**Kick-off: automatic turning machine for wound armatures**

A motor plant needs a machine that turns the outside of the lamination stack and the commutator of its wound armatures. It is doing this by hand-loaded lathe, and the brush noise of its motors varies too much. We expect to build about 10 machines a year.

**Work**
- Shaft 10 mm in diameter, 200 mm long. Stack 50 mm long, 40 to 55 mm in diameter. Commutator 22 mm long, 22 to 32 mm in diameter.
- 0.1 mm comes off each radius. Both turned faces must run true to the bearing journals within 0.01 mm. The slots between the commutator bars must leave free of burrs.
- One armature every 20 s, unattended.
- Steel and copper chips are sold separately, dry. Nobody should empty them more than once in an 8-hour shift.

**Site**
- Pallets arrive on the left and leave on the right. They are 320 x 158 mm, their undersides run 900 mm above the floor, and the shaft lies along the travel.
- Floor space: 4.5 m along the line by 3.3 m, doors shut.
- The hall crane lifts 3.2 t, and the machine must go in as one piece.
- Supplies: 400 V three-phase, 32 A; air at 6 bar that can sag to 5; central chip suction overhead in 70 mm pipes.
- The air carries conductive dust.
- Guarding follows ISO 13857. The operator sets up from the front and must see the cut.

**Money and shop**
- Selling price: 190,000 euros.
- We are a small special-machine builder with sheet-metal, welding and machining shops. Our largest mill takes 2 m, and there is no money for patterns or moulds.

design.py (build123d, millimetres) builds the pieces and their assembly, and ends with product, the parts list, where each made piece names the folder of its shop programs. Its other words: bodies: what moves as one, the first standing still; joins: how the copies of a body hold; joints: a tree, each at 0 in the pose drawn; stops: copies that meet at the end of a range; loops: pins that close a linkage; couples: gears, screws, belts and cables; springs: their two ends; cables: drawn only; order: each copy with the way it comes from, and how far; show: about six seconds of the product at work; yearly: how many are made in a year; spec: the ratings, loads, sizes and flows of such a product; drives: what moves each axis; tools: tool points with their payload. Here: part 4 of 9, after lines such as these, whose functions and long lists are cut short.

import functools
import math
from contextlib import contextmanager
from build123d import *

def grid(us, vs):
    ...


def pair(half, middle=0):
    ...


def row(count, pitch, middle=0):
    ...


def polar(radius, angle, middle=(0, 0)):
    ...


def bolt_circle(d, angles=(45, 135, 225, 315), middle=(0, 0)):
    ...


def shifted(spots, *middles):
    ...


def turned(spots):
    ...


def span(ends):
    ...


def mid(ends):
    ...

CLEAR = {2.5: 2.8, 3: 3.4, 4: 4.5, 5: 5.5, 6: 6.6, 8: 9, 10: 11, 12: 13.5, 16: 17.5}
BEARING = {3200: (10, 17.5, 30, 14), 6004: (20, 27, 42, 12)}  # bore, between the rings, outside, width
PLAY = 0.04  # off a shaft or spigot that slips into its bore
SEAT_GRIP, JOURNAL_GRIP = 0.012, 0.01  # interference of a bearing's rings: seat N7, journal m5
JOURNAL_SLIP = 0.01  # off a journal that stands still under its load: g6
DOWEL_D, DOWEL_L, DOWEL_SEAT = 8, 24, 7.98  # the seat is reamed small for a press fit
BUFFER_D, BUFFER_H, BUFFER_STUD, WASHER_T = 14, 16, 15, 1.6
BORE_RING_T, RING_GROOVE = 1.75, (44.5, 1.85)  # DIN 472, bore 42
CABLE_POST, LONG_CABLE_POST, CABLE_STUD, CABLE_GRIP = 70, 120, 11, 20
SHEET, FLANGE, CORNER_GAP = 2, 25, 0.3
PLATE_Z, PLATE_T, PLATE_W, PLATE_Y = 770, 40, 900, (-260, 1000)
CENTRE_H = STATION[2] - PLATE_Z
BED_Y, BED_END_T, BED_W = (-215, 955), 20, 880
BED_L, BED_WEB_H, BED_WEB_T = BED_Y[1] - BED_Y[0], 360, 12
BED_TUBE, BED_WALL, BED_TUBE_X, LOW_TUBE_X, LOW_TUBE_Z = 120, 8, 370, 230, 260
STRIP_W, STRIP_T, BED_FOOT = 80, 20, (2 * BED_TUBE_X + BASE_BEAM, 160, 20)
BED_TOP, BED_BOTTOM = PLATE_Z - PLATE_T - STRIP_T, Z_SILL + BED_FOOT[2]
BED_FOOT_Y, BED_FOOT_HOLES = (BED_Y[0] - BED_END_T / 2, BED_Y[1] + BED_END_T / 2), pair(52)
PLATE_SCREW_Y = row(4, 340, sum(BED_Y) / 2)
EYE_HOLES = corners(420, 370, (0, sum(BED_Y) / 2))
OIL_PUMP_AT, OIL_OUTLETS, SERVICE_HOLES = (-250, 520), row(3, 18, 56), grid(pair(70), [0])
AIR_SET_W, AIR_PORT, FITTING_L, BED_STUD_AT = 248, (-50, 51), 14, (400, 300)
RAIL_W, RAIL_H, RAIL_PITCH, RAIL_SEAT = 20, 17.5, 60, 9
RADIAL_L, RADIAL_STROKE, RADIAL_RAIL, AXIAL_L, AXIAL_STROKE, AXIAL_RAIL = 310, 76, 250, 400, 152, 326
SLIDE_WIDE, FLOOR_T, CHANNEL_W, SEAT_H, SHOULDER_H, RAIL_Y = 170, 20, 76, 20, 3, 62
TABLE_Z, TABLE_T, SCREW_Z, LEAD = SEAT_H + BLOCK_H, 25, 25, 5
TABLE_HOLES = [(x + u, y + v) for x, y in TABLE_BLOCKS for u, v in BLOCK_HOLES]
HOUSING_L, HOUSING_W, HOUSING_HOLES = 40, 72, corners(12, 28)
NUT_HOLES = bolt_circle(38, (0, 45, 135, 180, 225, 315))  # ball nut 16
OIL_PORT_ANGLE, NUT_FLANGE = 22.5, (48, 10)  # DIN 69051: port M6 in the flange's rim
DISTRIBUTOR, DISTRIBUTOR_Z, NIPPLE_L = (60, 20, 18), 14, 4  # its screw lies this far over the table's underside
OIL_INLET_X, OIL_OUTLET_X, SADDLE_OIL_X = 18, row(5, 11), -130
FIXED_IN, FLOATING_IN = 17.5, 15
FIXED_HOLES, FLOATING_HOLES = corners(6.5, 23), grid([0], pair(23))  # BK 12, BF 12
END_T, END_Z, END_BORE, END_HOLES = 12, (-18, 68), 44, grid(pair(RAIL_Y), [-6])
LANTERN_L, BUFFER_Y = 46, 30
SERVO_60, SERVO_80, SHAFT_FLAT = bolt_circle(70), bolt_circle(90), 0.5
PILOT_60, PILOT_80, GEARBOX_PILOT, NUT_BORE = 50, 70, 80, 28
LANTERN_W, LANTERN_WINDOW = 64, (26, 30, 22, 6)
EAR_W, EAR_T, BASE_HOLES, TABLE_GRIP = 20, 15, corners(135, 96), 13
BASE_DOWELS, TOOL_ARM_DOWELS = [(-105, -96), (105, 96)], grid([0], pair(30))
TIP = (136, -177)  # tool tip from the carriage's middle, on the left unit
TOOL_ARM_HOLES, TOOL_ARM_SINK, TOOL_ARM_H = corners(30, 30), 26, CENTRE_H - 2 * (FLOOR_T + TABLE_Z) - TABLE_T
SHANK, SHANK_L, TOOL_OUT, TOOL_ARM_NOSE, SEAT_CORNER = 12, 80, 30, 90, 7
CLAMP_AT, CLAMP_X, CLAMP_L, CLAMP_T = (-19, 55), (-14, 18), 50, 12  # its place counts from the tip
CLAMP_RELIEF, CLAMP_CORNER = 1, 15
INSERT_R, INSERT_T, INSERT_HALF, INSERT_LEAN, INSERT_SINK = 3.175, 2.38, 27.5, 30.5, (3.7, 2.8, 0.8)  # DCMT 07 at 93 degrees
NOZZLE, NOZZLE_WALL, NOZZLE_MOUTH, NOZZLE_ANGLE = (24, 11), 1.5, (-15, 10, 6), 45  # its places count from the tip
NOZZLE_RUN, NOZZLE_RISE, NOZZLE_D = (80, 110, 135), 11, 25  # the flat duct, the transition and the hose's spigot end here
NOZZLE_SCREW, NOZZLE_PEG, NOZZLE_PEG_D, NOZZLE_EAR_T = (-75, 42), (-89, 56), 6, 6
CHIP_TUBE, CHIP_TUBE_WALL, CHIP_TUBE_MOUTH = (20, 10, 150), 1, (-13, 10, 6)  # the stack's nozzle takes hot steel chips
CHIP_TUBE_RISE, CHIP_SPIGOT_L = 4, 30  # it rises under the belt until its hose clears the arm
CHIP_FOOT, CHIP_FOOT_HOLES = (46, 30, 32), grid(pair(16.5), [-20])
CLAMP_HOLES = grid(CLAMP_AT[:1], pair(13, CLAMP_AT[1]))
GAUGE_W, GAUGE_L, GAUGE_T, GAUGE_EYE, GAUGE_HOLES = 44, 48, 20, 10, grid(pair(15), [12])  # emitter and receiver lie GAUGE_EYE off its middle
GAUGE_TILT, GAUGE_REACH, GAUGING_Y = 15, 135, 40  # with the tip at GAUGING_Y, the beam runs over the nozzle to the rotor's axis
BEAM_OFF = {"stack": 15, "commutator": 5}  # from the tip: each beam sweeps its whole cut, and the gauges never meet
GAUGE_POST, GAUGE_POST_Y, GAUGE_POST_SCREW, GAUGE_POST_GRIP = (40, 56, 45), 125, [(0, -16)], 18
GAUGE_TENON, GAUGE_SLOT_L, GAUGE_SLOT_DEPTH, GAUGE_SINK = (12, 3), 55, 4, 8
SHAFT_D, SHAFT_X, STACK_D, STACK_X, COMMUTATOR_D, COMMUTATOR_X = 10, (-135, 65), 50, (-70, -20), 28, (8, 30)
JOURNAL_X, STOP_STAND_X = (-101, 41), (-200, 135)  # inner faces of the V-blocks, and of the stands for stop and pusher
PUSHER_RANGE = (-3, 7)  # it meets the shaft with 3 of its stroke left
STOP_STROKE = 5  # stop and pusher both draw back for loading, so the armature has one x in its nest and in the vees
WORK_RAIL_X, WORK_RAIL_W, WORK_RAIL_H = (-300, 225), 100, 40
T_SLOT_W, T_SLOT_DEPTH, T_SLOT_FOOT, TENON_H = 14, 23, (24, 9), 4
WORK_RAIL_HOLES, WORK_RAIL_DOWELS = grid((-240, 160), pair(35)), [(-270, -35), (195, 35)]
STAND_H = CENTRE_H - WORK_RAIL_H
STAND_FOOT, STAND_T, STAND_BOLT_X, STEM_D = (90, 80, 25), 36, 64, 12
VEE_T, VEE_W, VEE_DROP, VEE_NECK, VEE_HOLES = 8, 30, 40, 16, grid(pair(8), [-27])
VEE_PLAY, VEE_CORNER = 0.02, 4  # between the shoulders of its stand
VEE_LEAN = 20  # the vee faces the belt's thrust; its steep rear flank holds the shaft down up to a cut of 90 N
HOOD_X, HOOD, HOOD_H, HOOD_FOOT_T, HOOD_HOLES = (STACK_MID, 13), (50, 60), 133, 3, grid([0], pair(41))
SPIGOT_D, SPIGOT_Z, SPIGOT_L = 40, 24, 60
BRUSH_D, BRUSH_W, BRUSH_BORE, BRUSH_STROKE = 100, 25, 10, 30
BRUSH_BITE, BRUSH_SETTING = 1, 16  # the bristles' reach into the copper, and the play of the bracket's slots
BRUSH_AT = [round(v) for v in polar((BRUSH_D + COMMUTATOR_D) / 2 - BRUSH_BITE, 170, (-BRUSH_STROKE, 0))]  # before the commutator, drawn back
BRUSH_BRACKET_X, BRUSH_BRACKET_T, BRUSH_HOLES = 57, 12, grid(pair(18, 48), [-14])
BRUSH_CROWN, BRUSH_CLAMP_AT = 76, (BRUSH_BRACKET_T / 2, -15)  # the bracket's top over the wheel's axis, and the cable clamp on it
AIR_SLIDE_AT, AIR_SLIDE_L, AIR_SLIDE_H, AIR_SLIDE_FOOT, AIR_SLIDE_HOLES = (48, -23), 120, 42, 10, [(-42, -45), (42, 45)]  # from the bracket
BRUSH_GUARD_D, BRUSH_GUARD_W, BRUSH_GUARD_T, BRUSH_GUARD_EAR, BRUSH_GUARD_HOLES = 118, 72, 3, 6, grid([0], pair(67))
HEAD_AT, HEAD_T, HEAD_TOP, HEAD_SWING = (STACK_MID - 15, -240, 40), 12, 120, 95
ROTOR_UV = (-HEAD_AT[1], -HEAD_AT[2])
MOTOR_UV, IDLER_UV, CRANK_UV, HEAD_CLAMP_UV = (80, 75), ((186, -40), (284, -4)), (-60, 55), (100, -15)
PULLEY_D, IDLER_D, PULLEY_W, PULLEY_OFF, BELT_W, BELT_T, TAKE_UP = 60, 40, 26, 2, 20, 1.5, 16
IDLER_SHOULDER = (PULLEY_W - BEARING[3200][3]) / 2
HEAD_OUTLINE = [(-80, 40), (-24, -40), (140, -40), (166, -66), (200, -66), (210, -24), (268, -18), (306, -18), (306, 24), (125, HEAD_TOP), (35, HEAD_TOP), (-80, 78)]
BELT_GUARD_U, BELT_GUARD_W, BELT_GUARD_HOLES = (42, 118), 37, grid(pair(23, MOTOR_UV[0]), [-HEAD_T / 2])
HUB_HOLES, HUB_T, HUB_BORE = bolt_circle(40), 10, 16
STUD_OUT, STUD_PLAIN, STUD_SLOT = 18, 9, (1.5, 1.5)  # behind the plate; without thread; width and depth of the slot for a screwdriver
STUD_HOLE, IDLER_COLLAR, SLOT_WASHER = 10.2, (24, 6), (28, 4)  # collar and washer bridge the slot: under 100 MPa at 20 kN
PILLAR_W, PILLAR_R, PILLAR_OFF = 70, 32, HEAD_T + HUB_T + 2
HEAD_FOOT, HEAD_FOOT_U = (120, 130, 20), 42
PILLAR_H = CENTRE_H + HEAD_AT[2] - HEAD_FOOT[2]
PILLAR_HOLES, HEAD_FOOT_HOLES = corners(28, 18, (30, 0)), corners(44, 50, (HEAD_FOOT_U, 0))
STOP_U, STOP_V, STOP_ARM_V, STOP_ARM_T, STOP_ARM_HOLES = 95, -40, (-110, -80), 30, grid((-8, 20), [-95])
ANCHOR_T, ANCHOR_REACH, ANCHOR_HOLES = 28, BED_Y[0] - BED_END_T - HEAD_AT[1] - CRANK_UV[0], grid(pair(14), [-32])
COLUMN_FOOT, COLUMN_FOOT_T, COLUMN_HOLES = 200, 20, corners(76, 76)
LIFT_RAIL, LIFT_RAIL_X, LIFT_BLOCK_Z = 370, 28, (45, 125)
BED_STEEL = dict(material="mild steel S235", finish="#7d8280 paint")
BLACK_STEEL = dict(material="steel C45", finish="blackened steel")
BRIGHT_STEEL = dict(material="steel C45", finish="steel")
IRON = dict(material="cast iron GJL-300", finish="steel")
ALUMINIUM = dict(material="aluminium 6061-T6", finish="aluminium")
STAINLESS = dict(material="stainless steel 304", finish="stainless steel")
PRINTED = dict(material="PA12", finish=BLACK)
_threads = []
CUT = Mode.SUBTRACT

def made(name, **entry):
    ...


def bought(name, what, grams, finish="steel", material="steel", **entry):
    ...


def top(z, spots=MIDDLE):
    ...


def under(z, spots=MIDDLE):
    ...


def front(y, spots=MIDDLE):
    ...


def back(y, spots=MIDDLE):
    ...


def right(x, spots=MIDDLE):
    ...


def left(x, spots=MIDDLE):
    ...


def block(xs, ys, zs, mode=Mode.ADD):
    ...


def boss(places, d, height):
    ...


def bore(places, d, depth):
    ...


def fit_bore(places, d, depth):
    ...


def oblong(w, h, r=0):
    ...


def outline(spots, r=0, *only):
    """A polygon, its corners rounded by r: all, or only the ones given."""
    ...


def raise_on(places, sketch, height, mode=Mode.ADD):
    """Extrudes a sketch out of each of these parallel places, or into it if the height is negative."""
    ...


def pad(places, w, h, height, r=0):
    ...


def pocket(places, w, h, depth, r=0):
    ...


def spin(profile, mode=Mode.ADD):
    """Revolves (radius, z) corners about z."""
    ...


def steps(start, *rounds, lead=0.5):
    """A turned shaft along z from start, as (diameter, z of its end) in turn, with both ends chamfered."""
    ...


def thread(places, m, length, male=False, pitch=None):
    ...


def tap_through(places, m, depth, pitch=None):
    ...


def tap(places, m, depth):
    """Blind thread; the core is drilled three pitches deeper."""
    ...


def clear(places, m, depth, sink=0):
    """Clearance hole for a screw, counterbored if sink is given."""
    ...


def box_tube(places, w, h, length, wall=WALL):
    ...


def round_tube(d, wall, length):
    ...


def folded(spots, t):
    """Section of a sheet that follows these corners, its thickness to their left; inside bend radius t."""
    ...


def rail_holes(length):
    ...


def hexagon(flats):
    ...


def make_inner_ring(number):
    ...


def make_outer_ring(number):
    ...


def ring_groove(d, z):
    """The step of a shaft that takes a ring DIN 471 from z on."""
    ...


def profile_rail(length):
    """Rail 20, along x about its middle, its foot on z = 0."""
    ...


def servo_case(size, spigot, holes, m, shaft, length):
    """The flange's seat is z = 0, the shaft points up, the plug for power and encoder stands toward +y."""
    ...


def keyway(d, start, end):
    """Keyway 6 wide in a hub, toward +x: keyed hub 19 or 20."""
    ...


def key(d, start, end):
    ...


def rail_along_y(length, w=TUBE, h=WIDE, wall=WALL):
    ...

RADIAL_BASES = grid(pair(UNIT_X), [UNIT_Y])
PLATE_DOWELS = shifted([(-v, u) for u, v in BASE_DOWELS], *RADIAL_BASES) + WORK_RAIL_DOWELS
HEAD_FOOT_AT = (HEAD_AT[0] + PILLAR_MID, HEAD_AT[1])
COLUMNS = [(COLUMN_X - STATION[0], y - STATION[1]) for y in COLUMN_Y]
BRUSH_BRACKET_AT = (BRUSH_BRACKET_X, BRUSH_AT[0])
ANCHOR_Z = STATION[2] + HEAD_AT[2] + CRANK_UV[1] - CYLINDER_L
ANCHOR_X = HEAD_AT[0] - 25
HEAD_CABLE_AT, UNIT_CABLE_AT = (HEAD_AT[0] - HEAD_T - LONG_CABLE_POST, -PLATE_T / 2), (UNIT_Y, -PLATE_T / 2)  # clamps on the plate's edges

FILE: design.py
@made("Bed tube", **BED_STEEL)
def make_bed_tube():
    with BuildPart() as p:
        rail_along_y(BED_L, BED_TUBE, BED_TUBE, BED_WALL)
        bore(under(-BED_TUBE / 2), 10, BED_WALL)  # vent for stress relieving
    return p.part


def bed_end():
    """Stands on the floor's z; its outer face is y = 0."""
    block(pair(BED_W / 2), (0, BED_END_T), (BED_BOTTOM, BED_TOP))
    pocket(front(0, [(0, 330)]), 260, 220, BED_END_T, 50)


@made("Bed front plate", **BED_STEEL)
def make_bed_front_plate():
    with BuildPart() as p:
        bed_end()
        tap_through(front(0, shifted(SERVICE_HOLES, OIL_PUMP_AT)), 6, BED_END_T)
        tap_through(front(0, shifted(ANCHOR_HOLES, (ANCHOR_X, ANCHOR_Z))), 8, BED_END_T)
    return p.part


@made("Bed rear plate", **BED_STEEL)
def make_bed_rear_plate():
    with BuildPart() as p:
        bed_end()
    return p.part


@made("Bed web", **BED_STEEL)
def make_bed_web():
    """Braces the end plates against the loader's thrust; its origin is the middle of its upper edge."""
    with BuildPart() as p:
        block(pair(BED_WEB_T / 2), pair(BED_L / 2), (-BED_WEB_H, 0))
        bore(right(BED_WEB_T / 2, grid(pair(400), [-90])), 70, BED_WEB_T)  # for lifting bars
    return p.part


@made("Bed foot", **BED_STEEL)
def make_bed_foot():
    with BuildPart() as p:
        pad(top(0), *BED_FOOT, 8)
        clear(top(BED_FOOT[2], grid(pair(BED_TUBE_X), BED_FOOT_HOLES)), 10, BED_FOOT[2])
    return p.part


@made("Bed strip", **BED_STEEL)
def make_bed_strip():
    with BuildPart() as p:
        pad(top(0), STRIP_W, BED_L - 20, STRIP_T)
        tap_through(top(STRIP_T, [(0, y - mid(BED_Y)) for y in PLATE_SCREW_Y]), 12, STRIP_T)
    return p.part


@made("Bed plate", material="mild steel S235", finish="steel")
def make_bed_plate():
    """Its origin is on its top, under the station."""
    with BuildPart() as p:
        block(pair(PLATE_W / 2), PLATE_Y, (-PLATE_T, 0))
        clear(top(0, grid(pair(BED_TUBE_X), PLATE_SCREW_Y)), 12, PLATE_T, 13)
        tap_through(top(0, EYE_HOLES), 16, PLATE_T)  # eye bolts
        tap(top(0, shifted(turned(BASE_HOLES), *RADIAL_BASES) + WORK_RAIL_HOLES), 8, 18)
        tap(top(0, shifted(turned(HEAD_FOOT_HOLES), HEAD_FOOT_AT)), 10, 20)
        tap(top(0, shifted(shifted(AIR_SLIDE_HOLES, AIR_SLIDE_AT), BRUSH_BRACKET_AT)), 6, 12)
        tap(top(0, shifted(COLUMN_HOLES, *COLUMNS)), 12, 28)
        bore(top(0, PLATE_DOWELS), DOWEL_SEAT, PLATE_T)
        tap(front(PLATE_Y[0], [HEAD_CABLE_AT]), 8, CABLE_STUD + 1)
        tap(left(-PLATE_W / 2, [UNIT_CABLE_AT]) + right(PLATE_W / 2, [UNIT_CABLE_AT]), 6, CABLE_STUD + 1)
    return p.part


@bought("Air set", "air service unit G1/2: lockable shut-off, filter, regulator with gauge, soft-start and dump valve 24 V, pressure switch", 2600, "#9aa0a4 plastic", "aluminium")
def make_air_set():
    with BuildPart() as p:
        pad(top(0), 170, 30, 5)
        pad(top(5, [(0, -25)]), 100, 40, 15)
        pad(top(20, [(0, AIR_PORT[0])]), AIR_SET_W, 62, 62, 4)
        boss(front(-81, [(-31, 51)]), 48, 110)  # filter bowl
        boss(back(-19, grid((-93, -31), [56])), 42, 45)  # shut-off and regulator knobs
        pad(back(-19, grid((31, 100), [56])), 30, 36, 50)  # valve coil and pressure switch
        boss(top(82, [(-31, -50)]), 42, 20)
        inlet, outlet = left(-AIR_SET_W / 2, [AIR_PORT]), right(AIR_SET_W / 2, [AIR_PORT])
        raise_on(outlet, hexagon(27), FITTING_L)  # push-in fitting G1/2
        boss(outlet, 24, 2 * FITTING_L)
        tap_through(inlet, 20.96, 15, 1.814)  # G1/2 port
        bore(inlet, 11, AIR_SET_W + 2 * FITTING_L)
        clear(top(5, SERVICE_HOLES), 6, 5)
    return p.part


@bought("Oil pump", "metering oil pump 24 V 10 W with three outlets, 1 l reservoir and level switch", 1700, "#b8a55a plastic", "PA6")
def make_oil_pump():
    with BuildPart() as p:
        pad(top(0), 170, 60, 4)
        block(pair(58), (-30, -10), (4, 104))
        pad(front(-30, [(0, 56)]), 110, 92, 130, 14)
        boss(back(-10, [(-15, 56)]), 56, 70)
        boss(back(-10, grid([38], OIL_OUTLETS)), 12, 18)
        clear(top(4, SERVICE_HOLES), 6, 4)
    return p.part


# ================================================================ tool units
def buffer_spots(stroke):
    return grid(pair((stroke + HOUSING_L + BUFFER_D) / 2), [BUFFER_Y])


def support_holes(length):
    return shifted(FIXED_HOLES, (length / 2 - FIXED_IN, 0)) + shifted(FLOATING_HOLES, (FLOATING_IN - length / 2, 0))


def channel(length, rail, stroke):
    """The bed of a feed axis, with rail bed 20, BK 12 base and BF 12 base."""
    block(pair(length / 2), pair(SLIDE_WIDE / 2), (-FLOOR_T, SEAT_H))
    block(pair(length / 2), (CHANNEL_W / 2, RAIL_Y - RAIL_W / 2), (SEAT_H, SEAT_H + SHOULDER_H))  # shoulder of the master rail
    block(pair(length / 2), pair(CHANNEL_W / 2), (0, SEAT_H), CUT)
    tap(top(SEAT_H, grid(rail_holes(rail), pair(RAIL_Y))), 5, 13)
    tap_through(top(0, support_holes(length)), 6, FLOOR_T)
    tap_through(top(0, buffer_spots(stroke)), 10, FLOOR_T)
    tap(left(-length / 2, END_HOLES) + right(length / 2, END_HOLES), 6, 14)


def table_holes(z, height, spots=lambda s: s):
    """Square block 20 table, and the screws of the nut housing; z is the underside."""
    clear(top(z + height, spots(TABLE_HOLES)), 5, height, height - TABLE_GRIP)
    clear(top(z + height, spots(HOUSING_HOLES)), 6, height, height - TABLE_GRIP)


def distributor_seats(table):
    """One on each side, so that a table serves either unit."""
    spot = (SADDLE_OIL_X, DISTRIBUTOR_Z - FLOOR_T) if table == "Saddle" else (0, DISTRIBUTOR_Z)
    return front(-SLIDE_WIDE / 2, [spot]) + back(SLIDE_WIDE / 2, [spot])


@made("Radial base", **IRON)
def make_radial_base():
    with BuildPart() as p:
        pad(top(-FLOOR_T), RADIAL_L, SLIDE_WIDE + 2 * EAR_W, EAR_T)
        channel(RADIAL_L, RADIAL_RAIL, RADIAL_STROKE)
        clear(under(-FLOOR_T, BASE_HOLES), 8, EAR_T)
        bore(under(-FLOOR_T, BASE_DOWELS), DOWEL_D, EAR_T)
    return p.part


@made("Saddle", **IRON)
def make_saddle():
    with BuildPart() as p:
        channel(AXIAL_L, AXIAL_RAIL, AXIAL_STROKE)
        table_holes(-FLOOR_T, FLOOR_T + SEAT_H + SHOULDER_H, turned)
        tap(distributor_seats("Saddle"), 6, 13)
    return p.part


@made("Tool carriage", **IRON)
def make_tool_carriage():
    with BuildPart() as p:
        pad(top(0), SLIDE_WIDE, SLIDE_WIDE, TABLE_T)
        table_holes(0, TABLE_T)
        tap_through(top(TABLE_T, TOOL_ARM_HOLES), 10, TABLE_T)
        bore(top(TABLE_T, TOOL_ARM_DOWELS), DOWEL_SEAT, TABLE_T)
        tap(distributor_seats("Tool carriage"), 6, 13)
    return p.part


@made("Nut housing", **BLACK_STEEL)
def make_nut_housing():
    """Its origin is on the screw's axis."""
    with BuildPart() as p:
        block(pair(HOUSING_L / 2), pair(HOUSING_W / 2), (3 - SCREW_Z, TABLE_Z - SCREW_Z))
        fit_bore(right(HOUSING_L / 2), NUT_BORE, HOUSING_L)  # nut housing 16
        tap(right(HOUSING_L / 2, NUT_HOLES), 5, 12)
        tap(top(TABLE_Z - SCREW_Z, HOUSING_HOLES), 6, 14)
    return p.part


@bought("Oil distributor", "single-line oil distributor with five metering valves, inlet for tube 4, outlets for tube 2.5", 150, "brass", "brass CW617N")
def make_oil_distributor():
    """Screwed flat to the table's rear face; one tube feeds the ball nut, and four the guide blocks."""
    w, h, t = DISTRIBUTOR
    with BuildPart() as p:
        pad(top(0), w, h, t, 2)
        raise_on(top(t, [(OIL_INLET_X, 0)]), hexagon(10), NIPPLE_L)
        raise_on(front(-h / 2, grid(OIL_OUTLET_X, [t / 2])), hexagon(7), NIPPLE_L)
        clear(top(t), 6, t, 4)
    return p.part


END_CLAMP = back(END_Z[1] - SCREW_Z, [(0, END_T / 2)])[0]

@made("End plate", **ALUMINIUM)
def make_end_plate():
    """Its origin is on the screw's axis."""
    with BuildPart() as p:
        block(pair(SLIDE_WIDE / 2), [z - SCREW_Z for z in END_Z], (0, END_T))
        fit_bore(top(END_T), END_BORE, END_T)
        tap_through(top(END_T, SERVO_60), 5, END_T)
        tap([END_CLAMP], 6, CABLE_STUD + 1)
        clear(top(END_T, shifted(END_HOLES, (0, -SCREW_Z))), 6, END_T, 7)
    return p.part


@made("Blind plate", **ALUMINIUM)
def make_blind_plate():
    with BuildPart() as p:
        block(pair(SLIDE_WIDE / 2), [z - SCREW_Z for z in END_Z], (0, END_T))
        clear(top(END_T, shifted(END_HOLES, (0, -SCREW_Z))), 6, END_T, 7)
    return p.part


@made("Lantern", **ALUMINIUM)
def make_lantern():
    with BuildPart() as p:
        pad(top(0), LANTERN_W, LANTERN_W, LANTERN_L)
        boss(under(0), END_BORE - PLAY, 3)
        bore(top(LANTERN_L), 36, LANTERN_L + 3)
        fit_bore(top(LANTERN_L), PILOT_60, 3.5)  # servo 60 input
        clear(top(LANTERN_L, SERVO_60), 5, LANTERN_L)
        pocket(back(LANTERN_W / 2, [(0, 20)]), *LANTERN_WINDOW)  # reaches the coupling's screws
    return p.part


@bought("Radial rail", "linear guide rail 20 x 250", 555)
def make_radial_rail():
    return profile_rail(RADIAL_RAIL)


@bought("Axial rail", "linear guide rail 20 x 326", 720)
def make_axial_rail():
    return profile_rail(AXIAL_RAIL)


@bought("Rail 370", "linear guide rail 20 x 370", 820)
def make_rail_370():
    return profile_rail(LIFT_RAIL)


def ball_screw(length):
    """Along z about the channel's middle; screw end 12."""
    shoulder, tail = length / 2 - FIXED_IN - 12.5, FLOATING_IN + 10 - length / 2
    with BuildPart() as p:
        steps(tail - 15, (10 - PLAY, tail + 1), (16, shoulder), (12 - PLAY, shoulder + 25), (12, shoulder + 36), (10, shoulder + 51))
        thread(top(shoulder + 36), 12, 11, male=True, pitch=1)
    return p.part


NUT_PORT = Rot(0, 0, OIL_PORT_ANGLE) * right(NUT_FLANGE[0] / 2, [(0, NUT_FLANGE[1] / 2)])[0]


def ball_nut():
    with BuildPart() as p:
        steps(-32, (28 - PLAY, 0), NUT_FLANGE)
        pocket(top(10, grid([0], pair(25))), 48, 10, 10)
        bore(top(10), 16.1, 42)
        raise_on([NUT_PORT * Pos(0, 0, -1)], hexagon(7), NIPPLE_L + 1)  # tube fitting in the oil port
        clear(top(10, NUT_HOLES), 5, 10)
    return p.part


RADIAL_SCREW, AXIAL_SCREW = "ball screw 16 x 5 x 320, grade 5, preloaded", "ball screw 16 x 5 x 410, grade 5, preloaded"


@bought("Radial screw", RADIAL_SCREW, 440)
def make_radial_screw():
    return ball_screw(RADIAL_L)


@bought("Radial nut", RADIAL_SCREW, 190)
def make_radial_nut():
    return ball_nut()


@bought("Axial screw", AXIAL_SCREW, 570)
def make_axial_screw():
    return ball_screw(AXIAL_L)


@bought("Axial nut", AXIAL_SCREW, 190)
def make_axial_nut():
    return ball_nut()


def screw_support(length, d, holes):
    with BuildPart() as p:
        block(pair(length / 2), pair(30), (0, 32.5))
        block(pair(length / 2), pair(17), (0, 43))
        bore(right(length / 2, [(0, SCREW_Z)]), d, length)
        clear(top(32.5, holes), 6, 32.5, 1.5)
    return p.part


@bought("Fixed support", "fixed bearing block BK 12 with angular-contact pair", 410, "blackened steel")
def make_fixed_support():
    return screw_support(25, 12, FIXED_HOLES)


@bought("Floating support", "floating bearing block BF 12", 300, "blackened steel")
def make_floating_support():
    return screw_support(20, 10, FLOATING_HOLES)


@bought("Screw locknut", "precision locknut M12 x 1", 15, "blackened steel")
def make_screw_locknut():
    with BuildPart() as p:
        pad(top(0), 19, 19, 8, 4)
        tap_through(top(8), 12, 8, 1)
    return p.part


@bought("Coupling", "backlash-free clamp coupling 30 x 35, bores 10 and 14", 50, "aluminium", "aluminium")
def make_coupling():
    with BuildPart() as p:
        steps(0, (30, 11), (26, 24), (30, 35))
        bore(under(0), 10, 15)
        bore(top(35), 14, 20)
    return p.part


def bellows(length):
    pleats = grid([0], row(round(length / 10) - 1, 10, length / 2))
    with BuildPart() as p:
        block(pair(SLIDE_WIDE / 2), (SEAT_H + 4, END_Z[1] - 2), (0, length + 0.3))  # presses on the table
        block(pair(RAIL_Y + RAIL_W / 2 + 2), (SEAT_H, TABLE_Z + 2), (0, length + 1), CUT)
        fold = outline([(7, 0), (0, 4.5), (-7, 0), (0, -4.5)])
        raise_on(right(-SLIDE_WIDE / 2, shifted(pleats, (END_Z[1] - 2, 0))), fold, SLIDE_WIDE, CUT)
        raise_on(back(SEAT_H, shifted(pleats, *grid(pair(SLIDE_WIDE / 2), [0]))), fold, END_Z[1], CUT)
    return p.part


@bought("Radial bellows", "folding way bellows 170 wide, 32 to 108 long", 90, "black rubber", "rubber PU")
def make_radial_bellows():
    return bellows((RADIAL_L - SLIDE_WIDE) / 2)


@bought("Axial bellows", "folding way bellows 170 wide, 39 to 191 long", 140, "black rubber", "rubber PU")
def make_axial_bellows():
    return bellows((AXIAL_L - SLIDE_WIDE) / 2)


def gauge_post_at(word):
    """From the tip, on the left unit."""
    return (-BEAM_OFF[word] - GAUGE_EYE, GAUGE_POST_Y)


# The stack's nozzle, from the tip: the tube's axis at its mouth, and the heel of its foot.
CHIP_WAY = Pos(*CHIP_TUBE_MOUTH[:2], 0) * Rot(0, 0, NOZZLE_ANGLE)
CHIP_AXIS = CHIP_WAY * Pos(0, 0, CHIP_TUBE_MOUTH[2]) * Rot(CHIP_TUBE_RISE, 0, 0) * back(0)[0]
CHIP_HEEL = CHIP_WAY * Pos(0, (CHIP_TUBE[2] + SHEET) / math.cos(math.radians(CHIP_TUBE_RISE)) + CHIP_TUBE_MOUTH[2] * math.tan(math.radians(CHIP_TUBE_RISE)), 0)


def tool_arm(word):
    """As on the left unit; its origin is the middle of the carriage's top."""
    nose, edge, post = TIP[1] + TOOL_OUT, TIP[0] - 1, shifted([gauge_post_at(word)], TIP)[0]
    raise_on(top(0), outline([(-50, 50), (-50, -60), (edge - TOOL_ARM_NOSE, nose), (edge, nose), (edge, -20), (55, 50)]), TOOL_ARM_H)
    pocket(top(TOOL_ARM_H, [(edge, nose)]), 2 * SHANK, 2 * (SHANK_L - TOOL_OUT + SEAT_CORNER + 1), SHANK, SEAT_CORNER)  # seat for a shank 12 x 12
    pocket(top(TOOL_ARM_H, [(edge, post[1])]), 2 * GAUGE_SLOT_L, GAUGE_TENON[0], GAUGE_SLOT_DEPTH, 5.5)  # datum slot of the gauge
    clear(top(TOOL_ARM_H, TOOL_ARM_HOLES), 10, TOOL_ARM_H, TOOL_ARM_SINK)
    bore(under(0, TOOL_ARM_DOWELS), DOWEL_D, TOOL_ARM_H)
    tap(top(TOOL_ARM_H, shifted(CLAMP_HOLES, TIP)), 6, 16)
    tap(top(TOOL_ARM_H, shifted(GAUGE_POST_SCREW, post)), 8, 15)
    if word == "stack":
        tap([Pos(*TIP, TOOL_ARM_H) * CHIP_HEEL * hole for hole in top(0, CHIP_FOOT_HOLES)], 5, 12)
    else:
        tap(top(TOOL_ARM_H, shifted([NOZZLE_SCREW], TIP)), 5, 12)
        bore(top(TOOL_ARM_H, shifted([NOZZLE_PEG], TIP)), NOZZLE_PEG_D, 10)


@made("Stack tool arm", **BLACK_STEEL)
def make_stack_tool_arm():
    with BuildPart() as p:
        tool_arm("stack")
    return p.part


@made("Commutator tool arm", **BLACK_STEEL)
def make_commutator_tool_arm():
    with BuildPart() as p:
        tool_arm("commutator")
        mirror(about=Plane.YZ, mode=Mode.REPLACE)
    for drawn in _threads:
        drawn["from"][0], drawn["to"][0] = -drawn["from"][0], -drawn["to"][0]
    return p.part


# The gauge lies flat and looks down at the rotor's axis: its beam and the returning light share one plane, between nozzle and belt.
GAUGE_SEAT = Pos(0, -GAUGE_POST_Y - GAUGING_Y, 0) * Rot(GAUGE_TILT, 0, 0) * Pos(0, GAUGE_REACH + GAUGE_L / 2, -GAUGE_T / 2)


@made("Gauge post", **BLACK_STEEL)
def make_gauge_post():
    """Its tenon locates it along the beam and against turning; it stays put when a tool is changed."""
    with BuildPart() as p:
        pad(top(0), *GAUGE_POST)
        pad(under(0), GAUGE_POST[0], GAUGE_TENON[0] - PLAY, GAUGE_TENON[1])
        split(bisect_by=Plane(GAUGE_SEAT), keep=Keep.BOTTOM)
        clear(top(GAUGE_POST[2], GAUGE_POST_SCREW), 8, GAUGE_POST[2], GAUGE_POST[2] - GAUGE_POST_GRIP)
        tap([GAUGE_SEAT * hole for hole in top(0, GAUGE_HOLES)], 4, 12)
    return p.part


@made("Tool clamp", **BLACK_STEEL)
def make_tool_clamp():
    """Bears on the shank with its toe, toward +x, and on the arm with its heel."""
    heel, toe = CLAMP_X
    half = [(toe, CLAMP_L / 2), (heel + CLAMP_CORNER, CLAMP_L / 2), (heel, CLAMP_L / 2 - CLAMP_CORNER)]
    with BuildPart() as p:
        raise_on(top(0), outline(half + [(u, -v) for u, v in half[::-1]]), CLAMP_T)
        block(pair(toe - SHANK), pair(CLAMP_L / 2), (0, CLAMP_RELIEF), CUT)
        clear(top(CLAMP_T, shifted(CLAMP_HOLES, (-CLAMP_AT[0], -CLAMP_AT[1]))), 6, CLAMP_T, 6)
    return p.part


NOZZLE_AXIS = Pos(*NOZZLE_MOUTH) * Rot(0, 0, NOZZLE_ANGLE) * back(0)[0]


@made("Stack nozzle", **STAINLESS)
def make_stack_nozzle():
    """Rides on the tool with its mitred mouth 10 behind the edge, where the chips leave the rake face."""
    w, h, length = CHIP_TUBE
    with BuildPart() as p:
        box_tube(top(-w), w, h, length + w, CHIP_TUBE_WALL)
        split(bisect_by=Plane(Rot(0, -NOZZLE_ANGLE, 0)))
    return p.part


@made("Nozzle foot", **STAINLESS)
def make_nozzle_foot():
    """The flat tube is welded to one side of its upright leg, and the hose's spigot to the other."""
    (w, sole, height), window = CHIP_FOOT, CHIP_HEEL.inverse() * CHIP_AXIS * Pos(0, 0, CHIP_TUBE[2] + SHEET)
    with BuildPart() as p:
        raise_on(right(-w / 2), folded([(-sole, 0), (0, 0), polar(height, 90 + CHIP_TUBE_RISE)], SHEET), w)
        pocket([window], CHIP_TUBE[0] - 2 * CHIP_TUBE_WALL, CHIP_TUBE[1] - 2 * CHIP_TUBE_WALL, SHEET, CHIP_TUBE_WALL)
        clear(top(SHEET, CHIP_FOOT_HOLES), 5, SHEET)
    return p.part


@made("Nozzle spigot", **STAINLESS)
def make_nozzle_spigot():
    with BuildPart() as p:
        round_tube(NOZZLE_D, NOZZLE_WALL, CHIP_SPIGOT_L)
    return p.part


@made("Commutator nozzle", **PRINTED)
def make_commutator_nozzle():
    """Takes the fine, cool copper chips 10 behind the edge; its origin is the tip, and its sizes count as on the left unit."""
    flat_end, round_start, end = NOZZLE_RUN
    ear = Pos(*[mid(ends) for ends in zip(NOZZLE_SCREW, NOZZLE_PEG)], 0) * Rot(0, 0, NOZZLE_ANGLE)
    with BuildPart() as p:
        pad([ear], 20, 36, NOZZLE_EAR_T, 4)
        boss(under(0, [NOZZLE_PEG]), NOZZLE_PEG_D - 0.2, 6)
        for wall, mode in ((0, Mode.ADD), (NOZZLE_WALL, CUT)):
            flat, spigot = oblong(NOZZLE[0] - 2 * wall, NOZZLE[1] - 2 * wall, 2.5 - wall), NOZZLE_AXIS * Pos(0, NOZZLE_RISE, round_start)
            with BuildSketch(mode=Mode.PRIVATE) as disc:
                Circle(NOZZLE_D / 2 - wall)
            raise_on([NOZZLE_AXIS * Pos(0, 0, flat_end)], flat, -flat_end - NOZZLE[0], mode)
            loft([(NOZZLE_AXIS * Pos(0, 0, flat_end) * flat).face(), (spigot * disc.sketch).face()], mode=mode)
            raise_on([spigot], disc.sketch, end - round_start, mode)
        block(pair(end), (-end, NOZZLE_MOUTH[1]), pair(end), CUT)
        clear(top(NOZZLE_EAR_T, [NOZZLE_SCREW]), 5, NOZZLE_EAR_T)
        mirror(about=Plane.YZ, mode=Mode.REPLACE)
    return p.part


INSERT_LONG, INSERT_SHORT = (INSERT_R / f(math.radians(INSERT_HALF)) for f in (math.sin, math.cos))


def insert_seat(hand):
    return Rot(0, 0, 90 - hand * INSERT_LEAN) * Pos(INSERT_LONG, 0, 0)


def rhombus(place, mode=Mode.ADD):
    """An insert's body, with 7 degrees of relief."""
    extrude((place * outline([(INSERT_LONG, 0), (0, INSERT_SHORT), (-INSERT_LONG, 0), (0, -INSERT_SHORT)])).faces(), -INSERT_T, taper=7, mode=mode)


def tool_holder(hand):
    """Its origin is the tip; the shank lies toward +y and hand x."""
    with BuildPart() as p:
        raise_on(top(0), outline([(hand * x, y) for x, y in ((1, 1.5), (SHANK + 1, 10), (SHANK + 1, SHANK_L), (1, SHANK_L))][::hand]), -SHANK)
        rhombus(insert_seat(hand), CUT)  # pocket for DCMT 07: a seat and two walls
        bore([insert_seat(hand) * Pos(INSERT_LONG - 1, 0, 0)], 2.5, INSERT_T)  # spares the second edge
        tap_through([insert_seat(hand) * Pos(0, 0, -INSERT_T)], 2.5, 6)
    return p.part


@bought("Stack tool", "turning tool holder 12 x 12, 93 deg, right hand", 85, "blackened steel")
def make_stack_tool():
    return tool_holder(-1)


@bought("Commutator tool", "turning tool holder 12 x 12, 93 deg, left hand", 85, "blackened steel")
def make_commutator_tool():
    return tool_holder(1)


def cutting_insert():
    mouth, hole, sink = INSERT_SINK
    with BuildPart() as p:
        rhombus(Pos())
        spin([(0, -INSERT_T), (hole / 2, -INSERT_T), (hole / 2, -sink), (mouth / 2, 0), (0, 0)], CUT)
    return p.part


@bought("Insert screw", "countersunk insert screw M2.5 x 6.5, 60 deg, Torx 8", 0.3, "blackened steel")
def make_insert_screw():
    """Its cone draws the insert against the pocket's walls."""
    mouth, hole, sink = INSERT_SINK
    with BuildPart() as p:
        spin([(0, -6.5), (1.25, -6.5), (1.25, -sink), (hole / 2, -sink), (mouth / 2, 0), (0, 0)])
        raise_on(top(0), hexagon(1.8), -sink, CUT)
        thread(top(-1.5), 2.5, 5, male=True)
    return p.part


@bought("Carbide insert", "cutting insert DCMT 07, coated carbide", 1, "brass", "tungsten carbide")
def make_carbide_insert():
    return cutting_insert()


@bought("Diamond insert", "cutting insert DCGT 07, PCD tipped", 1, "#44464a paint", "tungsten carbide")
def make_diamond_insert():
    return cutting_insert()


@bought("Laser gauge", "laser distance sensor 24 V, range 75 to 130, repeats to 4 um", 120, "#2f4f8a paint", "aluminium")
def make_laser_gauge():
    with BuildPart() as p:
        pad(top(0), GAUGE_W, GAUGE_L, GAUGE_T, 3)
        pocket(front(-GAUGE_L / 2, [(0, GAUGE_T / 2)]), 24, 12, 1)
        clear(top(GAUGE_T, GAUGE_HOLES), 4, GAUGE_T, GAUGE_SINK)
    return p.part


# ================================================================ work and work holding
ARMATURE = "wound armature, the workpiece"
SLOT_ANGLES = range(15, 360, 30)


@bought("Armature", ARMATURE, 690, prop=True)
def make_armature():
    with BuildPart() as p:
        steps(SHAFT_X[0], (SHAFT_D, STACK_X[0]), (STACK_D, STACK_X[1]), (SHAFT_D, SHAFT_X[1]))
        bore(top(STACK_X[1], bolt_circle(34, SLOT_ANGLES)), 6, span(STACK_X))
        pocket([Pos(0, 0, STACK_X[1]) * Rot(0, 0, a) * Pos(22.5, 0, 0) for a in SLOT_ANGLES], 7, 1.8, span(STACK_X))
    return p.part


@bought("Winding", ARMATURE, 230, "copper", "copper", prop=True)
def make_winding():
    """The coils, their leads and the commutator."""
    hooks = COMMUTATOR_X[0] - 5
    with BuildPart() as p:
        steps(hooks, (COMMUTATOR_D + 4, COMMUTATOR_X[0]), (COMMUTATOR_D, COMMUTATOR_X[1]))
        spin([(0, STACK_X[1] + 17), (9, STACK_X[1] + 17), (12, hooks), (0, hooks)])
        bore(top(COMMUTATOR_X[1]), SHAFT_D, COMMUTATOR_X[1] - STACK_X[1])
        pocket([Pos(0, 0, COMMUTATOR_X[1]) * Rot(0, 0, a) * Pos(15, 0, 0) for a in SLOT_ANGLES], 5, 0.6, 30)
        boss(top(STACK_X[0], bolt_circle(34, SLOT_ANGLES)), 5.9, span(STACK_X))
        for face, way in zip(STACK_X, (-1, 1)):
            spin([(r, face + way * h) for r, h in ((5, 0), (22, 0), (21, 8), (16, 15), (9, 18), (5, 18))][::way])
    return p.part


@made("Work rail", **BLACK_STEEL)
def make_work_rail():
    with BuildPart() as p:
        block(WORK_RAIL_X, pair(WORK_RAIL_W / 2), (0, WORK_RAIL_H))
        floor = WORK_RAIL_H - T_SLOT_DEPTH
        block(WORK_RAIL_X, pair(T_SLOT_W / 2), (floor, WORK_RAIL_H), CUT)  # T-slot 14
        block(WORK_RAIL_X, pair(T_SLOT_FOOT[0] / 2), (floor, floor + T_SLOT_FOOT[1]), CUT)
        clear(top(WORK_RAIL_H, WORK_RAIL_HOLES), 8, WORK_RAIL_H, 14)
        bore(under(0, WORK_RAIL_DOWELS), DOWEL_D, WORK_RAIL_H)
        tap(top(WORK_RAIL_H, shifted(HOOD_HOLES, (mid(HOOD_X), 0))), 5, 15)
    return p.part


@bought("T-nut", "T-slot nut 14, M12", 35, "blackened steel")
def make_t_nut():
    """Its origin is on the rail's top."""
    with BuildPart() as p:
        block(pair(11), pair(11), (-22, -14))
        block(pair(11), pair(6.8), (-14, -6))
        tap_through(top(-6), 12, 16)
    return p.part


def stand(crown):
    """Its origin is the rotor's axis at its inner face; the foot lies toward -x."""
    foot, sole = STAND_FOOT[2] - STAND_H, STAND_FOOT[1] / 2
    raise_on(right(-STAND_T), outline([(-sole, foot), (sole, foot), (20, -70), (20, crown), (-20, crown), (-20, -70)], 16, *grid(pair(20), [-70])), STAND_T)
    block((-STAND_FOOT[0], 0), pair(sole), (-STAND_H, foot))
    block((-STAND_FOOT[0], 0), pair((T_SLOT_W - PLAY) / 2), (-STAND_H - TENON_H, -STAND_H))  # tenon in the slot
    block(pair(10, -STAND_BOLT_X), pair(T_SLOT_W / 2), (-STAND_H - TENON_H, -STAND_H), CUT)
    clear(top(foot, [(-STAND_BOLT_X, 0)]), 12, STAND_FOOT[2])


@made("Block stand", **BLACK_STEEL)
def make_block_stand():
    with BuildPart() as p:
        stand(-VEE_NECK)
        pocket(right(0), VEE_W, 2 * VEE_DROP, VEE_T, VEE_CORNER + 1)  # floor and shoulders locate the V-block
        tap(right(-VEE_T, VEE_HOLES), 5, 11)
    return p.part


@made("Stop stand", **BLACK_STEEL)
def make_stop_stand():
    with BuildPart() as p:
        stand(18)
        bore(right(0), STEM_D, STAND_T)
        tap_through(top(18, [(-STAND_T / 2, 0)]), 6, 13)
    return p.part


@made("V block", material="tungsten carbide", finish="steel")
def make_v_block():
    # The flanks are faced with polycrystalline diamond
    apex = -SHAFT_D / math.sqrt(2)
    side = (VEE_W - VEE_PLAY) / 2
    half = [(side - VEE_CORNER, -VEE_DROP), (side, VEE_CORNER - VEE_DROP), (side, -VEE_NECK - 3), (9, -VEE_NECK + 3), (9, 0)]
    flank = [(0.5, apex - 1), (0.5, apex + 0.5), (side, apex + side)]
    with BuildPart() as p:
        raise_on(top(0), outline(half + [(-u, v) for u, v in half[::-1]]), -VEE_T)
        raise_on([Rot(0, 0, VEE_LEAN)], outline(flank + [(-u, v) for u, v in flank[::-1]]), -VEE_T, CUT)
        clear(top(0, VEE_HOLES), 5, VEE_T)
    return p.part


AXIAL_STOP = "cartridge air cylinder 20 x 5, single-acting with return spring, stem 12, with hardened end stop and diamond anvil"


@bought("Stop cylinder", AXIAL_STOP, 150, "stainless steel")
def make_stop_cylinder():
    with BuildPart() as p:
        steps(-STAND_T - 34, (28, -STAND_T), (STEM_D - PLAY, 20))
        bore(top(20), 6.06, STAND_T + 28)
        bore(top(-STAND_T - 8), 20, STOP_STROKE + 8)
    return p.part


@bought("Axial stop", AXIAL_STOP, 40)
def make_axial_stop():
    with BuildPart() as p:
        steps(-STAND_T - 16, (19.9, -STAND_T - 8), (6, SHAFT_X[0] - STOP_STAND_X[0]))
    return p.part


PUSHER = "cartridge air cylinder 12 x 10, single-acting with return spring, stem 12, with carbide tip"


@bought("Pusher cylinder", PUSHER, 90, "stainless steel")
def make_pusher_cylinder():
    with BuildPart() as p:
        steps(-STAND_T - 40, (20, -STAND_T), (12 - PLAY, 20))
        bore(top(20), 6.06, STAND_T + 28)
        bore(top(-STAND_T - 8), 12, span(PUSHER_RANGE) + 8)
    return p.part


@bought("Pusher rod", PUSHER, 30)
def make_pusher_rod():
    piston = PUSHER_RANGE[0] - STAND_T - 8
    with BuildPart() as p:
        steps(piston - 8, (11.9, piston), (6, STOP_STAND_X[1] - SHAFT_X[1]))
    return p.part


@made("Chip hood", **STAINLESS)
def make_chip_hood():
    with BuildPart() as p:
        box_tube(top(0), *HOOD, HOOD_H, 2)
        bore(front(-HOOD[1] / 2, [(0, SPIGOT_Z)]), SPIGOT_D - 4, 2)
    return p.part


@made("Hood foot", **STAINLESS)
def make_hood_foot():
    with BuildPart() as p:
        pad(top(0), span(HOOD_X) + HOOD[0] + 4, WORK_RAIL_W, HOOD_FOOT_T, 4)
        clear(top(HOOD_FOOT_T, HOOD_HOLES), 5, HOOD_FOOT_T)
    return p.part


@made("Hood spigot", **STAINLESS)
def make_hood_spigot():
    with BuildPart() as p:
        round_tube(SPIGOT_D, 2, SPIGOT_L)
    return p.part


AIR_SLIDE = "air slide table, cylinder 16 x 30, ball guided, with end stops and reed switches"


@bought("Brush slide", AIR_SLIDE, 620, "aluminium", "aluminium")
def make_brush_slide():
    with BuildPart() as p:
        pad(top(0), 100, AIR_SLIDE_L, AIR_SLIDE_FOOT, 3)
        pad(top(0), 44, AIR_SLIDE_L, 20)
        pad(top(20), 52, AIR_SLIDE_L, 6)
        pocket(top(26), 16.1, 20 + BRUSH_STROKE, 14)
        clear(top(AIR_SLIDE_FOOT, AIR_SLIDE_HOLES), 6, AIR_SLIDE_FOOT)
    return p.part


@bought("Brush table", AIR_SLIDE, 340, "aluminium", "aluminium")
def make_brush_table():
    middle, length = [(0, -BRUSH_STROKE / 2)], AIR_SLIDE_L - BRUSH_STROKE
    with BuildPart() as p:
        pad(top(14, middle), 70, length, AIR_SLIDE_H - 14)
        pocket(under(14, middle), 44.1, length, 6)
        pocket(under(19.95, middle), 52.1, length, 6.1)
        pad(top(13, middle), 16, 20, 14)
        tap_through(top(AIR_SLIDE_H, shifted(BRUSH_HOLES, [-v for v in AIR_SLIDE_AT])), 8, 15.95)
    return p.part


@made("Brush bracket", **ALUMINIUM)
def make_brush_bracket():
    """Stands on the slide's table, carries the motor, and closes the side of the guard."""
    height, toe, heel = CENTRE_H + BRUSH_AT[1] - AIR_SLIDE_H, 12, -40
    axis, waist = (0, height), grid((toe, heel), [height - 80])
    head = [(32, height - 45), (32, height + BRUSH_CROWN), (-25, height + BRUSH_CROWN), (-62, height + 40), (-62, height - 45)]
    with BuildPart() as p:
        raise_on(right(0), outline([(heel, 0), (toe, 0), waist[0], *head, waist[1]], 20, *waist), BRUSH_BRACKET_T)
        block((0, 80), (heel, toe), (0, 16))
        bore(left(0, [axis]), PILOT_60, BRUSH_BRACKET_T)  # servo 60 input
        tap_through(left(0, shifted(SERVO_60 + BRUSH_GUARD_HOLES, axis)), 5, BRUSH_BRACKET_T)
        pocket(top(16, BRUSH_HOLES), CLEAR[8], CLEAR[8] + BRUSH_SETTING, 16, 4.4)
        tap(top(height + BRUSH_CROWN, [BRUSH_CLAMP_AT]), 6, CABLE_STUD + 1)
    return p.part


@made("Brush guard", **PRINTED)
def make_brush_guard():
    """A cup round the wheel, open only toward the commutator and the copper hood under it; its origin is the wheel's axis on the bracket."""
    with BuildPart() as p:
        steps(0, (BRUSH_GUARD_D, BRUSH_GUARD_W), lead=1)
        pad(top(0), 18, 2 * BRUSH_GUARD_HOLES[1][1] + 16, BRUSH_GUARD_EAR, 6)
        bore(under(0), BRUSH_GUARD_D - 2 * BRUSH_GUARD_T, BRUSH_GUARD_W - BRUSH_GUARD_T)
        block((-BRUSH_GUARD_D, -22), pair(BRUSH_GUARD_D), (0, BRUSH_GUARD_W), CUT)
        clear(top(BRUSH_GUARD_EAR, BRUSH_GUARD_HOLES), 5, BRUSH_GUARD_EAR)
    return p.part


@made("Brush arbor", **BRIGHT_STEEL)
def make_brush_arbor():
    """Its origin is the shoulder for the wheel."""
    with BuildPart() as p:
        steps(-24, (36, 0), (BRUSH_BORE - PLAY, BRUSH_W - 4), (BRUSH_BORE, BRUSH_W + 16))
        thread(top(BRUSH_W + 16), BRUSH_BORE, 20, male=True)
        bore(under(-24), 14, 19)
        tap_through(back(18, [(0, -12)]), 6, 12)
    return p.part


@bought("Brush wheel", "nylon wheel brush 100 x 25, steel hub, bore 10", 140, "#d9d2b0 plastic", "PA6")
def make_brush_wheel():
    with BuildPart() as p:
        spin([(BRUSH_BORE / 2, 0), (25, 0), (27, 2), (BRUSH_D / 2, 0), (BRUSH_D / 2, BRUSH_W), (27, BRUSH_W - 2), (25, BRUSH_W), (BRUSH_BORE / 2, BRUSH_W)])
    return p.part


# ================================================================ belt head
@made("Head plate", material="aluminium 6061-T6", finish="#6e1f24 paint")
def make_head_plate():
    with BuildPart() as p:
        raise_on(top(0), outline(HEAD_OUTLINE, 12), -HEAD_T)
        bore(top(0, [ROTOR_UV]), 72, HEAD_T)
        bore(top(0), HUB_BORE, HEAD_T)
        clear(top(0, HUB_HOLES), 6, HEAD_T)
        fit_bore(under(-HEAD_T, [MOTOR_UV]), PILOT_80, HEAD_T)  # servo 80 input
        tap_through(top(0, shifted(SERVO_80, MOTOR_UV)), 6, HEAD_T)
        bore(top(0, [IDLER_UV[1], CRANK_UV]), STUD_HOLE, HEAD_T)
        pocket(top(0, IDLER_UV[:1]), STUD_HOLE, STUD_HOLE + TAKE_UP, HEAD_T, 5)  # the front idler tensions the belt
        tap_through(under(-HEAD_T, [HEAD_CLAMP_UV]), 8, HEAD_T)
        tap(back(HEAD_TOP, BELT_GUARD_HOLES), 5, 9)
    return p.part


@made("Belt guard", **STAINLESS)
def make_belt_guard():
    """Covers the drive pulley and both runs that leave it; it is screwed to the head plate's upper edge."""
    (u0, u1), fold = BELT_GUARD_U, HEAD_TOP - 10
    with BuildPart() as p:
        raise_on(right(u0), folded([(HEAD_TOP + SHEET, -HEAD_T), (HEAD_TOP + SHEET, BELT_GUARD_W), (fold, BELT_GUARD_W)], SHEET), u1 - u0)
        raise_on(top(BELT_GUARD_W), outline([(u0, fold), (u0, 45), (150, -10), (205, -10), (205, 75), (u1 + 20, fold)]), -SHEET)
        clear(back(HEAD_TOP + SHEET, BELT_GUARD_HOLES), 5, SHEET)
    return p.part


@made("Head shaft", **BRIGHT_STEEL)
def make_head_shaft():
    """Its origin is the flange's face on the head plate."""
    end = PILLAR_OFF - HEAD_T + PILLAR_W
    with BuildPart() as p:
        steps(-8, (HUB_BORE - PLAY, 0), (56, HUB_T), (26, HUB_T + 2), (20 + JOURNAL_GRIP, end - 2), (18.4, end), (20, end + 10))
        thread(top(end + 10), 20, 10, male=True, pitch=1)  # KM 4 thread
        tap_through(top(HUB_T, HUB_HOLES), 6, HUB_T)
    return p.part


@bought("Shaft nut", "self-locking shaft nut KM 4, M20 x 1", 20)
def make_shaft_nut():
    with BuildPart() as p:
        steps(0, (26, 1), (32, 6))
        tap_through(top(6), 20, 6, 1)
        pocket(top(6, bolt_circle(32, (0, 90, 180, 270))), 4, 4, 6)
    return p.part


RING_SEATS = under(BEARING[6004][3] - PILLAR_W / 2) + top(PILLAR_W / 2 - BEARING[6004][3])


@bought("Bore ring", "retaining ring DIN 472, 42 x 1.75", 6, "blackened steel")
def make_bore_ring():
    with BuildPart() as p:
        boss(under(0), RING_GROOVE[0], BORE_RING_T)
        bore(top(0, [(1, 0)]), 38.3, BORE_RING_T)
        eyes = bolt_circle(37, pair(25))
        boss(under(0, eyes), 6, BORE_RING_T)
        bore(top(0, eyes), 2.5, BORE_RING_T)
        block((0, RING_GROOVE[0]), pair(5.5), (-BORE_RING_T, 0), CUT)
    return p.part


@made("Head pillar", **ALUMINIUM)
def make_head_pillar():
    """Its origin is the middle of the pivot."""
    with BuildPart() as p:
        raise_on(top(-PILLAR_W / 2), outline([(-PILLAR_R, 0), (-PILLAR_R, -120), (-16, -PILLAR_H), (76, -PILLAR_H), (PILLAR_R, -60), (PILLAR_R, 0)], 30, (PILLAR_R, -60)), PILLAR_W)
        boss(top(-PILLAR_W / 2), 2 * PILLAR_R, PILLAR_W)
        fit_bore(top(PILLAR_W / 2) + under(-PILLAR_W / 2), BEARING[6004][2] - SEAT_GRIP, PILLAR_W)  # housing seat 6004, one bore for both bearings
        for seat in RING_SEATS:
            bore([seat], *RING_GROOVE)
        tap(front(-PILLAR_H, PILLAR_HOLES), 10, 29)
        tap(top(PILLAR_W / 2, STOP_ARM_HOLES), 8, 22)
    return p.part


@made("Head foot", **BLACK_STEEL)
def make_head_foot():
    with BuildPart() as p:
        pad(top(0, [(HEAD_FOOT_U, 0)]), *HEAD_FOOT)
        clear(top(HEAD_FOOT[2], HEAD_FOOT_HOLES), 10, HEAD_FOOT[2])
        clear(under(0, PILLAR_HOLES), 10, HEAD_FOOT[2], 11)
    return p.part


@made("Stop arm", **BLACK_STEEL)
def make_stop_arm():
    """Its origin is on the pivot's axis, on the pillar's face."""
    with BuildPart() as p:
        block((-22, STOP_U + 15), STOP_ARM_V, (0, STOP_ARM_T))
        clear(top(STOP_ARM_T, STOP_ARM_HOLES), 8, STOP_ARM_T, 9)
        tap_through(back(STOP_ARM_V[1], [(STOP_U, PILLAR_OFF - HEAD_T / 2)]), 10, span(STOP_ARM_V))
    return p.part


SERVO_750 = "servo motor 80, 750 W, 2.4 N m, 3000 rpm, keyed shaft, absolute encoder, one-cable connection"


@bought("Belt motor case", SERVO_750, 2840, "black paint", "aluminium")
def make_belt_motor_case():
    return servo_case(80, 70, SERVO_80, 6, 19, 135)


@bought("Belt motor shaft", SERVO_750, 160)
def make_belt_motor_shaft():
    with BuildPart() as p:
        steps(-30, (19 - PLAY, 40))
        key(19, 15, 38)
    return p.part


def crowned(d, width):
    spin([(0, 0), (d / 2 - 0.5, 0), (d / 2, 3), (d / 2, width - 3), (d / 2 - 0.5, width), (0, width)])


@made("Drive pulley", **ALUMINIUM)
def make_drive_pulley():
    with BuildPart() as p:
        crowned(PULLEY_D, PULLEY_W)
        fit_bore(top(PULLEY_W), 19, PULLEY_W)
        keyway(19, 0, PULLEY_W)
        tap_through(back(PULLEY_D / 2, [(0, PULLEY_W / 2)]), 6, PULLEY_D / 2 - 8)
    return p.part


@made("Idler", **BRIGHT_STEEL)
def make_idler():
    with BuildPart() as p:
        crowned(IDLER_D, PULLEY_W)
        bore(under(0), 26, PULLEY_W)
        fit_bore(top(PULLEY_W), BEARING[3200][2] - SEAT_GRIP, PULLEY_W - IDLER_SHOULDER)  # housing seat 3200
    return p.part


IDLER_BEARING = "double-row ball bearing 3200-2RS C3, 10 x 30 x 14"


@bought("Inner ring 3200", IDLER_BEARING, 15)
def make_inner_ring_3200():
    return make_inner_ring(3200)


@bought("Outer ring 3200", IDLER_BEARING, 35)
def make_outer_ring_3200():
    return make_outer_ring(3200)


def stud(*rounds):
    """Its origin is the collar's seat on the plate; a clip ends the journal."""
    steps(-HEAD_T - STUD_OUT, (10, 0), *rounds)
    thread(under(-HEAD_T - STUD_OUT), 10, HEAD_T + STUD_OUT - STUD_PLAIN, male=True)


@made("Idler stud", **BRIGHT_STEEL)
def make_idler_stud():
    d, end = 10 - JOURNAL_SLIP, PULLEY_OFF + PULLEY_W - IDLER_SHOULDER
    with BuildPart() as p:
        stud(IDLER_COLLAR, (15, PULLEY_OFF + IDLER_SHOULDER), (d, end), ring_groove(10, end), (d, end + 3.5))
        pocket(top(end + 3.5), STUD_SLOT[0], 2 * d, STUD_SLOT[1])
    return p.part
